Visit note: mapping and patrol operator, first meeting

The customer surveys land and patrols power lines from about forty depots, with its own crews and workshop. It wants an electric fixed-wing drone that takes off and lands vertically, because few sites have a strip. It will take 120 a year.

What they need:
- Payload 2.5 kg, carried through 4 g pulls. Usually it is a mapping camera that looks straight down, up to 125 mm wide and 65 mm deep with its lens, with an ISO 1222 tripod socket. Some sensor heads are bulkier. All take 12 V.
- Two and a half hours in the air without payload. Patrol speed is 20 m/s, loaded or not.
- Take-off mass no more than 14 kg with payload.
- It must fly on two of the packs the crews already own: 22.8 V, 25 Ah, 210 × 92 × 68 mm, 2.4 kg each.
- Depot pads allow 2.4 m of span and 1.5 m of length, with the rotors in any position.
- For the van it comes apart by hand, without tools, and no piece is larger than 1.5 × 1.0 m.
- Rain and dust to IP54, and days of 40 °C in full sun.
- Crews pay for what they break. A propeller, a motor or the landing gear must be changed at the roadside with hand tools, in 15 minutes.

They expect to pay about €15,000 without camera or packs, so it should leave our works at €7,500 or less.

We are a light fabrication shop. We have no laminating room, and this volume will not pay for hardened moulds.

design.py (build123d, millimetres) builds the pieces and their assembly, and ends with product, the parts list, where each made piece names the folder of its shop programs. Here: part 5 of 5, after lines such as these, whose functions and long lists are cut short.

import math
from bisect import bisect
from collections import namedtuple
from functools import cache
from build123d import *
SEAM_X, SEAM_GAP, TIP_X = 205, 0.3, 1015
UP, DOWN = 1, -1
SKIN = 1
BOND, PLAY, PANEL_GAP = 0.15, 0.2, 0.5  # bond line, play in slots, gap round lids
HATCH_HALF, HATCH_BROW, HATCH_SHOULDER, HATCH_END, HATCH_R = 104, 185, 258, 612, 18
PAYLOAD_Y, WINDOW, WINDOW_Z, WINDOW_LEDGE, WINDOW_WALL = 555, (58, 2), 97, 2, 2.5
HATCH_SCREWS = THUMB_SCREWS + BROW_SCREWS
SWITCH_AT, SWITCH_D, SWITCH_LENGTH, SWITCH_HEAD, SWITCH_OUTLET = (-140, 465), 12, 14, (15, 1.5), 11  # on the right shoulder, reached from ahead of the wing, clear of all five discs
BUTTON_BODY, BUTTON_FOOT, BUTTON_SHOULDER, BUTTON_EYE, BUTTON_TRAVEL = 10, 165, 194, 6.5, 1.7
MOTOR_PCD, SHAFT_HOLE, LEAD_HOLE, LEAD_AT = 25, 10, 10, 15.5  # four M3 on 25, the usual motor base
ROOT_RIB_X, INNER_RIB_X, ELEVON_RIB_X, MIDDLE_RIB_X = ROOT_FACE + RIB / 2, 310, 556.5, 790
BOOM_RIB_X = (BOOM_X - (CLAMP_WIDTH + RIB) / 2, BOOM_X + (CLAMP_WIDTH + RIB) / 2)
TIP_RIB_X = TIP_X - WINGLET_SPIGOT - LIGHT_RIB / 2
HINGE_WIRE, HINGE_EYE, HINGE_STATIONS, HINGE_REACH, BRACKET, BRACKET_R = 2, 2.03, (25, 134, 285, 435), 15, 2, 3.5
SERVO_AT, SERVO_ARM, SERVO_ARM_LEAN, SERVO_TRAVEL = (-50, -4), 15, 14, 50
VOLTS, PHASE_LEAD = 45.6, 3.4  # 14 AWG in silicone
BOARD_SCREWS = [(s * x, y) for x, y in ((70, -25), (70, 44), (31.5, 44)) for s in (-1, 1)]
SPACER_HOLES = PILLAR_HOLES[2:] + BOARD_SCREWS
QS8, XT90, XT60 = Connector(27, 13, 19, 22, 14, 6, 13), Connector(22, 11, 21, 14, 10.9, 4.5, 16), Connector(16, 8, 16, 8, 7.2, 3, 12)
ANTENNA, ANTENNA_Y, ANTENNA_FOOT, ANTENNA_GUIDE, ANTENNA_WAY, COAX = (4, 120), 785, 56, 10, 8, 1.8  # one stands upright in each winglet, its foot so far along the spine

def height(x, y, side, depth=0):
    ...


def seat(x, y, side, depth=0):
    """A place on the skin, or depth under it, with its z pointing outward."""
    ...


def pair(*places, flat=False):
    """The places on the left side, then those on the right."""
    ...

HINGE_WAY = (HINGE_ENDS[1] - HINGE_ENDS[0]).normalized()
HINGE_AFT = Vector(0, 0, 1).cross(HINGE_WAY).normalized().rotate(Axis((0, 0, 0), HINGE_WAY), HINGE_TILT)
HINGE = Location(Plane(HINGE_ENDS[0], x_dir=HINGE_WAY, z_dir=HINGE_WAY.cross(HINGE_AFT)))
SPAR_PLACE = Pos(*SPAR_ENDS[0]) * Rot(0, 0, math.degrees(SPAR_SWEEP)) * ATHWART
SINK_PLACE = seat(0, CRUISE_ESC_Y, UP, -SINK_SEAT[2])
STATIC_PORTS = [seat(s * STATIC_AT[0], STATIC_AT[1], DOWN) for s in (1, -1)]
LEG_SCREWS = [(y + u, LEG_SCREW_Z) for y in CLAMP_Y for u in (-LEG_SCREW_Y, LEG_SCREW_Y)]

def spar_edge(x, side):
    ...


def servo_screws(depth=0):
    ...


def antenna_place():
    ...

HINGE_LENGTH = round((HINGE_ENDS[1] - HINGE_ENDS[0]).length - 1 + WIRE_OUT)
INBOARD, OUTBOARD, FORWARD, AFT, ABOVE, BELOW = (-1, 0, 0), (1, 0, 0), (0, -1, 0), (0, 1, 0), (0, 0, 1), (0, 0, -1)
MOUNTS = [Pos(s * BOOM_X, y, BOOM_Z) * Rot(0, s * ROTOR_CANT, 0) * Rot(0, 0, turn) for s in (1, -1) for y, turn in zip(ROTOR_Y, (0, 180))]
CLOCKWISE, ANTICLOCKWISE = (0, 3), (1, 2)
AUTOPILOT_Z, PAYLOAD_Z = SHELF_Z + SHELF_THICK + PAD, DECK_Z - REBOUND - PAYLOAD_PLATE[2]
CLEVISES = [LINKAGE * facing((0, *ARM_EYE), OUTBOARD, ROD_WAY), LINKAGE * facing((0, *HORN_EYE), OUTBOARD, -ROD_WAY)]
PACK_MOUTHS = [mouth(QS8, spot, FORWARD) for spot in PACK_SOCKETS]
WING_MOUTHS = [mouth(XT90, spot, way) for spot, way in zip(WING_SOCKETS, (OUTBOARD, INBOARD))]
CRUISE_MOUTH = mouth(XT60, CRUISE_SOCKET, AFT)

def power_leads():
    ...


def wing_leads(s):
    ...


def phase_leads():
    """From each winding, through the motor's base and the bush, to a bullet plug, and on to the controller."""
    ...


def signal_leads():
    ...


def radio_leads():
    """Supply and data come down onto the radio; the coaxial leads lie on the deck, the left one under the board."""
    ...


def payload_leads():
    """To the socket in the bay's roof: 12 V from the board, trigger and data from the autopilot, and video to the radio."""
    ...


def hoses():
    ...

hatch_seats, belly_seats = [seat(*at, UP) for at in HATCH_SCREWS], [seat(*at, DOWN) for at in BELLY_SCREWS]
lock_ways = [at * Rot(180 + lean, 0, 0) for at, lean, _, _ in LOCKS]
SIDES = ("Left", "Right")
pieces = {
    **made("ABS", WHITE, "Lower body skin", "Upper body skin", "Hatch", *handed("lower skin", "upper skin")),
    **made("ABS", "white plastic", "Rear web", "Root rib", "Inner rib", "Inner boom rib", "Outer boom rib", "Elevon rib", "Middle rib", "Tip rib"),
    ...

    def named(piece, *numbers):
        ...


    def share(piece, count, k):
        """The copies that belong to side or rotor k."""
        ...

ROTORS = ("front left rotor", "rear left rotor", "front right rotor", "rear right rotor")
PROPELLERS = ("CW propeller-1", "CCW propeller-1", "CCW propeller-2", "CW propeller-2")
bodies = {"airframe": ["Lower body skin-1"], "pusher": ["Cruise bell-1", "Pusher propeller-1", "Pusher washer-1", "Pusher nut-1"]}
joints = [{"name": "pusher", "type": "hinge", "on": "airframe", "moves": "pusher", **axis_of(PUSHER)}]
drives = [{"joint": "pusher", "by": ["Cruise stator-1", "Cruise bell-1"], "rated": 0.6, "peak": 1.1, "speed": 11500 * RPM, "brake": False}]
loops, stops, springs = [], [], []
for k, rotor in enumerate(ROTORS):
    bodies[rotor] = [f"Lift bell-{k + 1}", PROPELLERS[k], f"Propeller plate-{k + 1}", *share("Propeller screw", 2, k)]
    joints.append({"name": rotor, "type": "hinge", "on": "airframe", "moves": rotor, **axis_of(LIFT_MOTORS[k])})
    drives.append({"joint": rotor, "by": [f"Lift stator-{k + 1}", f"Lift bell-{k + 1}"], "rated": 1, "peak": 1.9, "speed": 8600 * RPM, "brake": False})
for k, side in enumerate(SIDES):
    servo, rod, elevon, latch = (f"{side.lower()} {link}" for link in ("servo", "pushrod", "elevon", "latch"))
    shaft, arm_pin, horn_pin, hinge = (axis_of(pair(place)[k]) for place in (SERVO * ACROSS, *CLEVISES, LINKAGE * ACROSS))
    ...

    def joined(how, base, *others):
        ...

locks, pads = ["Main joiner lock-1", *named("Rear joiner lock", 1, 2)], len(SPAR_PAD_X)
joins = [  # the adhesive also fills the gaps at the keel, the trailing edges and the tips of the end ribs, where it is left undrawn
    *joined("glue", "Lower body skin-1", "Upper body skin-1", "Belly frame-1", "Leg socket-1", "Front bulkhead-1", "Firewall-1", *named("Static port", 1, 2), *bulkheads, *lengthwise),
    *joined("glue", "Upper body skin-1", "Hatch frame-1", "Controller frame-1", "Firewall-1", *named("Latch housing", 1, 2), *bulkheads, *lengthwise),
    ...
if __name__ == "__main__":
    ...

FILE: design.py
    for k, side in enumerate(SIDES):
        n = k + 1
        wing_ribs = [f"{rib}-{n}" for rib in ("Root rib", "Inner rib", "Inner boom rib", "Outer boom rib", "Elevon rib", "Middle rib", "Tip rib")]
        hardpoints = [f"{side} front hardpoint-1", f"{side} rear hardpoint-1"]
        frame = [*wing_ribs, *hardpoints, f"Rear web-{n}", f"{side} inner strip-1", f"{side} outer strip-1", f"{side} winglet-1"]
        joins += [
            *joined("glue", f"Body web-{n}", "Main deck-1", "Front bulkhead-1", "Main bulkhead-1", "Rear bulkhead-1", "Main body sleeve-1", "Rear body sleeve-1"),
            *joined("glue", f"Body rib-{n}", "Main bulkhead-1", "Rear bulkhead-1", "Main body sleeve-1", "Rear body sleeve-1", f"Latch housing-{n}", f"Connector frame-{n}"),
            *joined("glue", f"Tail web-{n}", "Rear bulkhead-1", "Firewall-1", "Leg socket-1"),
            *joined("glue", f"Latch housing-{n}", f"Guide pin-{n}"), *joined("press", f"Damper keeper-{n}", *share("Keeper insert", 2, k)),
            # Each strap runs through the tray and round its pack, and shuts by hook and loop, not by a knot
            *joined("tie", f"Battery-{n}", *share("Battery strap", 2, k)), *joined("tie", "Battery tray-1", *share("Battery strap", 2, k)),
            *joined("glue", f"{side} lower skin-1", f"{side} upper skin-1", f"{side} servo frame-1", f"{side} pylon-1", *frame, *share("Spar pad", pads, 2 * k)),
            *joined("glue", f"{side} upper skin-1", *frame, *share("Spar pad", pads, 2 * k + 1)),
            # Spar and sleeves are each fast to the ABS shell at one station only, so that it grows freely along them
            *joined("glue", f"Spar-{n}", *wing_ribs[2:4], f"Spar shoe-{n}", *share("Spar pad", 2 * pads, k)),
            *joined("glue", f"Main wing sleeve-{n}", wing_ribs[2], hardpoints[0], f"Spar shoe-{n}"),
            *joined("glue", f"Root rib-{n}", f"Rear wing sleeve-{n}", f"Connector frame-{n + 2}", f"Root gasket-{n}"), *joined("glue", f"{side} winglet-1", f"Antenna-{n}"),
            *joined("glue", f"Inner boom rib-{n}", *hardpoints), *joined("glue", f"Outer boom rib-{n}", *hardpoints),
            *joined("glue", f"{side} pylon-1", *share("Bolt sleeve", 4, k)),
            *joined("glue", hardpoints[0], *share("Bolt sleeve", 2, 2 * k)), *joined("glue", hardpoints[1], *share("Bolt sleeve", 2, 2 * k + 1)),
            *joined("glue", f"Rear web-{n}", *share("Hinge bracket", len(HINGE_STATIONS), k)), *joined("glue", f"{side} elevon-1", f"Horn-{n}"),
            *joined("press", f"{side} elevon-1", f"Wire insert-{n}"), *joined("press", f"Rear saddle-{n}", f"Saddle pin-{n}"),
            *([bush, eye, "press"] for bush, eye in zip(share("Pivot bush", 2, k), (f"Servo output-{n}", f"Horn-{n}"))),
            # Thread-locking compound, which a key undoes; every other screw in a metal thread gets it too
            *([pin, fork, "glue"] for pin, fork in zip(share("Clevis screw", 2, k), share("Clevis", 2, k))),
            *joined("clamp", f"Boom-{n}", f"Front cap-{n}", f"Rear cap-{n}", *share("Mount cap", 2, k)),
        ]
    joins += [[f"Lead bush-{n}", f"Motor mount-{n}", "glue"] for n in (1, 2, 3, 4)]  # each bush is filled with silicone round its leads

    # ---- Order of assembly ----
    def put(names, way=None, travel=30, **more):
        step = {"put": [names] if isinstance(names, str) else names, **more}
        return {**step, "from": list(way), "travel": travel} if way else step

    def screwed(names, places, travel=14):
        return [put(name, place.z_axis.direction, travel) for name, place in zip(names, places)]

    def group(name, steps, way=None, travel=30, **more):
        return [{"group": name, "steps": steps}, put(f"@{name}", way, travel, **more)]

    def to_side(way, k):
        way = Vector(way)
        return Vector(-way.X, way.Y, way.Z) if k else way

    def rib_steps(k):
        n, out, inward = k + 1, to_side(OUTBOARD, k), to_side(INBOARD, k)
        latch = [put(f"Latch housing-{n}"), put(f"Latch spring-{n}", ABOVE, 55), put(f"Latch button-{n}", ABOVE, 55), put(f"Guide pin-{n}", inward)]
        return group(f"body rib {n}", [put(f"Body rib-{n}"), *group(f"latch {n}", latch, inward), put(f"Connector frame-{n}", inward)], out, 60)

    def mount_steps(k):
        n, up, end = k + 1, MOUNTS[k].z_axis.direction, -MOUNTS[k].y_axis.direction
        motor = [f"Lift stator-{n}", f"Lift winding-{n}", *share("Lift bearing", 2, k), f"Lift bell-{n}"]
        return [put(f"Lift controller-{n}", end, 130), put(f"Controller screw-{n}", -up), put(share("Phase connector", 3, k), end, 60), put(f"Cross pin-{n}", MOUNTS[k].x_axis.direction, 35),
                *group(f"lift motor {n}", [put(f"Motor mount-{n}"), put(f"Lead bush-{n}", -up), put(motor, up), put(share("Motor screw", 4, k), -up)], up),
                put(f"Mount cap-{n}", -up), put(share("Mount screw", 4, k), -up)]

    def wing_steps(k):
        n, side, out, inward = k + 1, SIDES[k], to_side(OUTBOARD, k), to_side(INBOARD, k)
        along, aft, up = (to_side(way, k) for way in (HINGE_WAY, HINGE_AFT, HINGE.z_axis.direction))
        root = [put(f"Root rib-{n}"), put(f"Latch pin-{n}", inward), put(f"Latch washer-{n}", out), put(f"Latch nut-{n}", out), put(f"Connector frame-{n + 2}", out)]
        frame = [put(f"Spar-{n}"), put(f"Spar shoe-{n}", to_side(-SPAR_PLACE.x_axis.direction, k), 15)]
        arm_bush, horn_bush = share("Pivot bush", 2, k)
        for name, x in zip(("Inner", "Inner boom", "Outer boom", "Elevon", "Middle", "Tip"), (INNER_RIB_X, *BOOM_RIB_X, ELEVON_RIB_X, MIDDLE_RIB_X, TIP_RIB_X)):
            run = sum((spar_edge(TIP_X, edge) - spar_edge(x, edge) for edge in (UP, DOWN)), Vector()) / 2
            frame.append(put(f"{name} rib-{n}", to_side(run.normalized(), k), round(run.length)))
        brackets = put(share("Hinge bracket", len(HINGE_STATIONS), k), path=[list(along * -(BRACKET + PLAY)), list(aft * 20)])
        frame += group(f"rear web {n}", [put(f"Rear web-{n}"), brackets], ABOVE, 40)
        for end, nut_plate in zip(("front", "rear"), share("Nut plate", 2, k)):
            frame += group(f"{end} hardpoint {n}", [put(f"{side} {end} hardpoint-1"), put(nut_plate, out, 45)], ABOVE, 50)
        frame += [put([f"Main wing sleeve-{n}", f"Rear wing sleeve-{n}"], inward, 260), *group(f"root rib {n}", root, inward),
                  put(share("Spar pad", pads, 2 * k), BELOW, 10), put(share("Spar pad", pads, 2 * k + 1), ABOVE, 10)]
        servo = [put(f"{side} servo cover-1"), *group(f"servo arm {n}", [put([f"Servo case-{n}", f"Servo output-{n}"]), put(arm_bush, along, 5)], up), put(share("Servo screw", 2, k), up)]
        elevon = [put(f"{side} elevon-1"), *group(f"horn {n}", [put(f"Horn-{n}"), put(horn_bush, along, 5)], -up), put(f"Wire insert-{n}", -up)]
        winglet = [put(f"{side} winglet-1"), put(f"Antenna-{n}", to_side(-antenna_place().z_axis.direction, k), ANTENNA[1] + ANTENNA_FOOT)]
        rod, way = [put(f"Pushrod-{n}")], to_side(CLEVISES[0].x_axis.direction, k)
        rod += [put(name, way * s, 10) for piece in ("Clevis nut", "Clevis") for name, s in zip(share(piece, 2, k), (-1, 1))]
        return [put(f"{side} lower skin-1"), put(f"{side} servo frame-1", ABOVE), put(f"{side} inner strip-1", ABOVE), put(f"{side} outer strip-1", ABOVE),
                *group(f"wing frame {n}", frame, ABOVE, 60), *group(f"winglet {n}", winglet, path=[list(to_side((5, 2, 0.5), k)), [0, 0, 60]]),
                put(f"{side} upper skin-1", ABOVE, 60),
                put(f"Root plug-{n}", inward), put(share("Connector screw", 2, k + 2), inward), put(f"Root gasket-{n}", inward),
                *group(f"elevon {n}", elevon, path=[list(aft * 7), [0, 0, 60]]),
                put(f"Hinge wire-{n}", along, HINGE_LENGTH + 10), put(f"Wire screw-{n}", -up),
                *group(f"servo {n}", servo, BELOW, 40), *screwed(share("Cover screw", 4, k), pair(*servo_screws())[4 * k:]),
                *group(f"pushrod {n}", rod, BELOW), put(share("Clevis screw", 2, k), along, 8),
                *group(f"pylon {n}", [put(f"{side} pylon-1"), put(f"Pylon shield-{n}", FORWARD), put(share("Shield screw", 3, k), FORWARD)], BELOW),
                put([*share("Bolt sleeve", 4, k), f"Boom socket-{n}"], BELOW), put(share("Boom socket screw", 2, k), BELOW)]

    def boom_steps(k):
        """The boom is wired and shut on the bench, and then needs only its plug."""
        n, inward, out, down = k + 1, to_side(INBOARD, k), to_side(OUTBOARD, k), -MOUNTS[2 * k].z_axis.direction
        leg = [put(f"Main leg-{n}"), put(f"Front saddle-{n}", out), *group(f"rear saddle {n}", [put(f"Rear saddle-{n}"), put(f"Saddle pin-{n}", -down)], out),
               put(share("Leg screw", len(LEG_SCREWS), k), inward)]
        return [*group(f"leg {n}", leg, BELOW), put(f"Boom plug-{n}", BELOW),
                *group(f"boom {n}", [put(f"Boom-{n}"), *mount_steps(2 * k), *mount_steps(2 * k + 1)], path=[list(down * 8), [0, 0, -60]]),
                put([f"Front cap-{n}", f"Rear cap-{n}"], BELOW), put(share("Boom bolt", 4, k), BELOW, 60)]

    def plugged(names, places, kind):
        return [put(name, path=[list(place.z_axis.direction * (kind.height - 0.5)), [0, 0, 60]]) for name, place in zip(names, places)]

    floor = [put("Main bulkhead-1"), put("Battery tray-1", FORWARD), put("Front bulkhead-1", FORWARD), put("Nose deck-1", ABOVE), put("Nose bulkhead-1", FORWARD)]

    frame = [put("Main deck-1"), put(share("Board spacer", len(SPACER_HOLES), 0), ABOVE), put(share("Spacer nut", len(SPACER_HOLES), 0), BELOW),
             put("Payload socket-1", BELOW), put("Payload nut-1", ABOVE), put(share("Payload damper", 4, 0), ABOVE),
             *(step for k in (0, 1) for step in group(f"keeper {k + 1}", [put(f"Damper keeper-{k + 1}"), put(share("Keeper insert", 2, k), BELOW)], ABOVE)),
             put(share("Keeper screw", 4, 0), BELOW),
             *(step for name, nut_name, at in zip(locks, share("Lock insert", 3, 0), lock_ways) for step in group(name.lower(), [put(name), *screwed([nut_name], [at])], BELOW)),
             put("Body web-1", OUTBOARD), put("Body web-2", INBOARD), *group("floor", floor, ABOVE, 150), put("Rear bulkhead-1", ABOVE, 120),
             put(named("Tail web", 1, 2), AFT), put("Firewall-1", AFT),
             put(["Main body sleeve-1", "Rear body sleeve-1"], OUTBOARD, 430), *rib_steps(0), *rib_steps(1)]
    cruise_motor = ["Cruise stator-1", "Cruise winding-1", *named("Cruise bearing", 1, 2), "Cruise bell-1"]
    cruise_drive = [put("Motor plate-1"), put("Lead bush-5", FORWARD), put(cruise_motor, AFT), put(share("Cruise screw", 4, 0), FORWARD)]
    switch_way, sink_way = seat(*SWITCH_AT, UP).z_axis.direction, SINK_PLACE.z_axis.direction
    lid = [put("Upper body skin-1"), put("Arming switch-1", switch_way), put("Switch nut-1", -switch_way), put("Controller frame-1", BELOW, 80),
           *group("hatch frame", [put("Hatch frame-1"), *screwed(share("Hatch insert", len(HATCH_SCREWS), 0), hatch_seats)], BELOW, 80)]
    board = [put("Power board-1"), put([*named("Battery socket", 1, 2), *named("Wing socket", 1, 2), "Cruise socket-1", *named("Shelf pillar", 1, 2)], ABOVE),
             put(named("Spacer nut", len(SPACER_HOLES) + 1, len(SPACER_HOLES) + 2), BELOW)]
    # The harness is laid, and the straps are threaded through the tray, before each upper skin goes on
    order = [
        put("Lower body skin-1"), *(put(name, -at.z_axis.direction) for name, at in zip(named("Static port", 1, 2), STATIC_PORTS)),
        *group("belly frame", [put("Belly frame-1"), *screwed(share("Belly insert", 4, 0), belly_seats)], ABOVE, 90),
        put(["Leg socket-1", "Left body strip-1", "Right body strip-1"], ABOVE, 90), *group("body frame", frame, ABOVE, 120), put("Nose block-1", ABOVE, 60),
        put(["GNSS receiver-1", "Radio-1", "Airspeed sensor-1", "Backup battery-1"], ABOVE, 70),
        *group("upper body", lid, ABOVE, 100), put("Probe holder-1", FORWARD, 50), put("Nose probe-1", FORWARD, 60),
        *(put(names, to_side(OUTBOARD, k)) for k in (0, 1) for names in ([f"Root socket-{k + 1}", *share("Float bush", 2, k)], share("Connector screw", 2, k))),
        *group("power board", board, ABOVE, 80),
        put(share("Board screw", len(BOARD_SCREWS), 0), ABOVE, 50), put(named("Shelf pillar", 3, 4), ABOVE, 50), put("Autopilot shelf-1", ABOVE, 60),
        put(named("Board screw", *range(len(BOARD_SCREWS) + 1, len(BOARD_SCREWS) + 5)), ABOVE, 50), put("Autopilot pad-1", ABOVE, 50), put("Autopilot-1", ABOVE, 50),
        *plugged(named("Wing plug", 1, 2), WING_MOUTHS, XT90), *plugged(["Cruise plug-1"], [CRUISE_MOUTH], XT60),
        *group("cruise drive", cruise_drive, AFT), put(share("Firewall screw", 4, 0), AFT, 60),
        put(share("Phase connector", 3, 4), path=[[-LEAD_AT, 0, 0], [0, -10, 0], [0, 0, 70]]),
        put("Controller gasket-1", sink_way), put("Cruise controller-1", sink_way), put(share("Sink screw", 4, 0), sink_way),
        put("Tail leg-1", BELOW, 40), put(named("Socket screw", 1, 2), OUTBOARD), put(named("Socket nut", 1, 2), INBOARD),
        put(["Main joiner-1", "Rear joiner-1"], OUTBOARD, 680), *screwed(share("Lock screw", 3, 0), lock_ways),
        put(share("Rebound ring", 4, 0), BELOW, 90), put("Payload plate-1", BELOW, 100), put(share("Damper screw", 4, 0), BELOW, 90),
        *group("belly cover", [put("Belly cover-1"), put("Belly seal-1", ABOVE, 40), put("Camera window-1", BELOW)], BELOW, 40),
        *screwed(share("Belly washer", 4, 0), belly_seats), *screwed(share("Belly screw", 4, 0), belly_seats),
        *(step for k in (0, 1) for step in group(f"wing {k + 1}", wing_steps(k), to_side(OUTBOARD, k), 270, aside={f"Latch button-{k + 1}": [0, 0, -BUTTON_TRAVEL]})),
        *boom_steps(0), *boom_steps(1),
        put(named("Battery", 1, 2), ABOVE, 130), put(share("Battery strap", 4, 0), in_place="threaded"), *plugged(named("Battery plug", 1, 2), PACK_MOUTHS, QS8),
        *group("hatch", [put("Hatch-1"), put("Hatch seal-1", BELOW, 50), put(["Hatch tongue-1", "Hatch rim-1"], BELOW)], path=[[0, 19, 4.4], [0, 0, 120]],
               turn={"at": [0, HATCH_BROW, height(0, HATCH_BROW, UP, SKIN)], "axis": OUTBOARD, "angle": 10}),
        *screwed(share("Hatch washer", len(HATCH_SCREWS), 0), hatch_seats), *screwed([*share("Thumb screw", 4, 0), *named("Brow screw", 1, 2)], hatch_seats),
        put("Pusher propeller-1", AFT), put("Pusher washer-1", AFT), put("Pusher nut-1", AFT),
        *(put(names, MOUNTS[k].z_axis.direction) for k in range(4) for names in (PROPELLERS[k], f"Propeller plate-{k + 1}", share("Propeller screw", 2, k))),
    ]

    def rotors(turns):
        return {rotor: 360 * turns * (-1 if k in CLOCKWISE else 1) for k, rotor in enumerate(ROTORS)}

    def elevons(left, right):
        return {"left servo": left * SERVO_TRAVEL, "right servo": -right * SERVO_TRAVEL}

    product = {
        "name": "UG21 VTOL fixed-wing drone",
        "yearly": 120,
        "pieces": pieces, "bodies": bodies, "joins": joins, "joints": joints, "loops": loops, "stops": stops, "springs": springs, "drives": drives,
        # The centre of gravity lies near y 474, or 488 with the payload: ahead of the neutral point at 509, and 114 behind the main feet, over which it tips only at 35 degrees.
        "tools": [{"on": "Payload plate-1", "at": [0, PAYLOAD_Y, PAYLOAD_Z], "payload_kg": 2.5}],
        "balances": True,
        # Main bus, 45.6 V, 58 A in hover and 154 A peak (62 + 62 + 30): two packs in series, each by two 8 AWG leads and an 8 mm plug, to the power board and its shunts.
        #   Each branch has a fuse of its own, so that a short in one leaves the others, the servos and the autopilot alive.
        #   Each wing, 62 A, fused 80 A: XT90 and a 12 AWG pair to the root socket; from the root plug, by the boom's socket and plug, a 14 AWG pair and a signal lead
        #   to each lift controller, which limits its input to 31 A, the motor's 1400 W; three phases on to the motor, by bullet plugs.
        #   Pusher, 30 A peak, fused 40 A: XT60, a 14 AWG pair and a signal lead to the cruise controller; three 14 AWG phases, by bullet plugs, and the parking sensor's lead to the motor.
        # Servo rail, 7.4 V 3 A, from the board, fused 2 A for each servo: a twin lead to each root socket; from the root plug a three-core lead to the servo.
        # Avionics rail, 5 V 3 A, from the board, with the voltage signal and the buffered current signal (12.5 mV an ampere): to the autopilot, which feeds GNSS receiver, air-data module and arming switch.
        # Backup, 7.4 V 0.8 Ah, fused 5 A: a twin lead to the board, which keeps it charged. It feeds the servo and avionics rails by diodes, from converters set a little under them,
        #   so that it takes over without a gap when the bus fails. The autopilot enables it from arming to disarming, by a signal in the avionics lead; it reaches no motor.
        # Radio with its fan, 45.6 V 0.1 A, straight from the bus by a 1 A fuse of its own: a data lead to the autopilot, and a coaxial lead by each root connector to the antenna in that winglet.
        # Payload rail, 12 V 1.5 A, from a converter that feeds nothing else, fused 2 A at its output: to the socket in the bay's roof, which also has
        #   a lead from the autopilot (trigger, exposure feedback, serial data) and a video lead to the radio.
        # Signal leads end in small keyed plugs, and leads have slack behind each connector and in the booms; both are left undrawn
        # The autopilot's outputs reach each root socket by a six-core lead. The motors have no brakes; the cruise controller parks the pusher clear of the ground before each landing.
        # Air data: one hose from the probe, and one from each static port.
        # Stop: the arming switch or the radio's kill command cuts the signal to all five controllers; pulling either battery plug opens the bus, but leaves autopilot and servos on the backup until disarming.
        "cables": [*power_leads(), *wing_leads(1), *wing_leads(-1), *phase_leads(), *signal_leads(), *radio_leads(), *payload_leads(), *hoses()],
        "order": order,
        "show": [
            {"move": rotors(4), "seconds": 1.5, "steady": True},
            {"move": {**rotors(7), "pusher": 3 * 360}, "seconds": 1.2, "steady": True},
            {"move": {"pusher": 5 * 360, **elevons(1, 1)}, "seconds": 0.7, "steady": True},
            {"move": {"pusher": 7 * 360, **elevons(-1, 1)}, "seconds": 0.7, "steady": True},
            {"move": {"pusher": 9 * 360, **elevons(1, -1)}, "seconds": 0.7, "steady": True},
            {"move": {**rotors(11), "pusher": 10 * 360, **elevons(0, 0)}, "seconds": 1.4, "steady": True},
        ],
        "spec": {"size": [2100, None, None], "grams": 12050,  # ready to fly, without the 2.5 kg payload: an estimate from pieces and cables, over the budget of 10700
                 "volts": VOLTS, "watts": 2600, "ip": 54,
                 "loads": [{"on": "Payload plate-1", "newtons": 98, "way": BELOW}]},  # the payload in a 4 g pull
    }
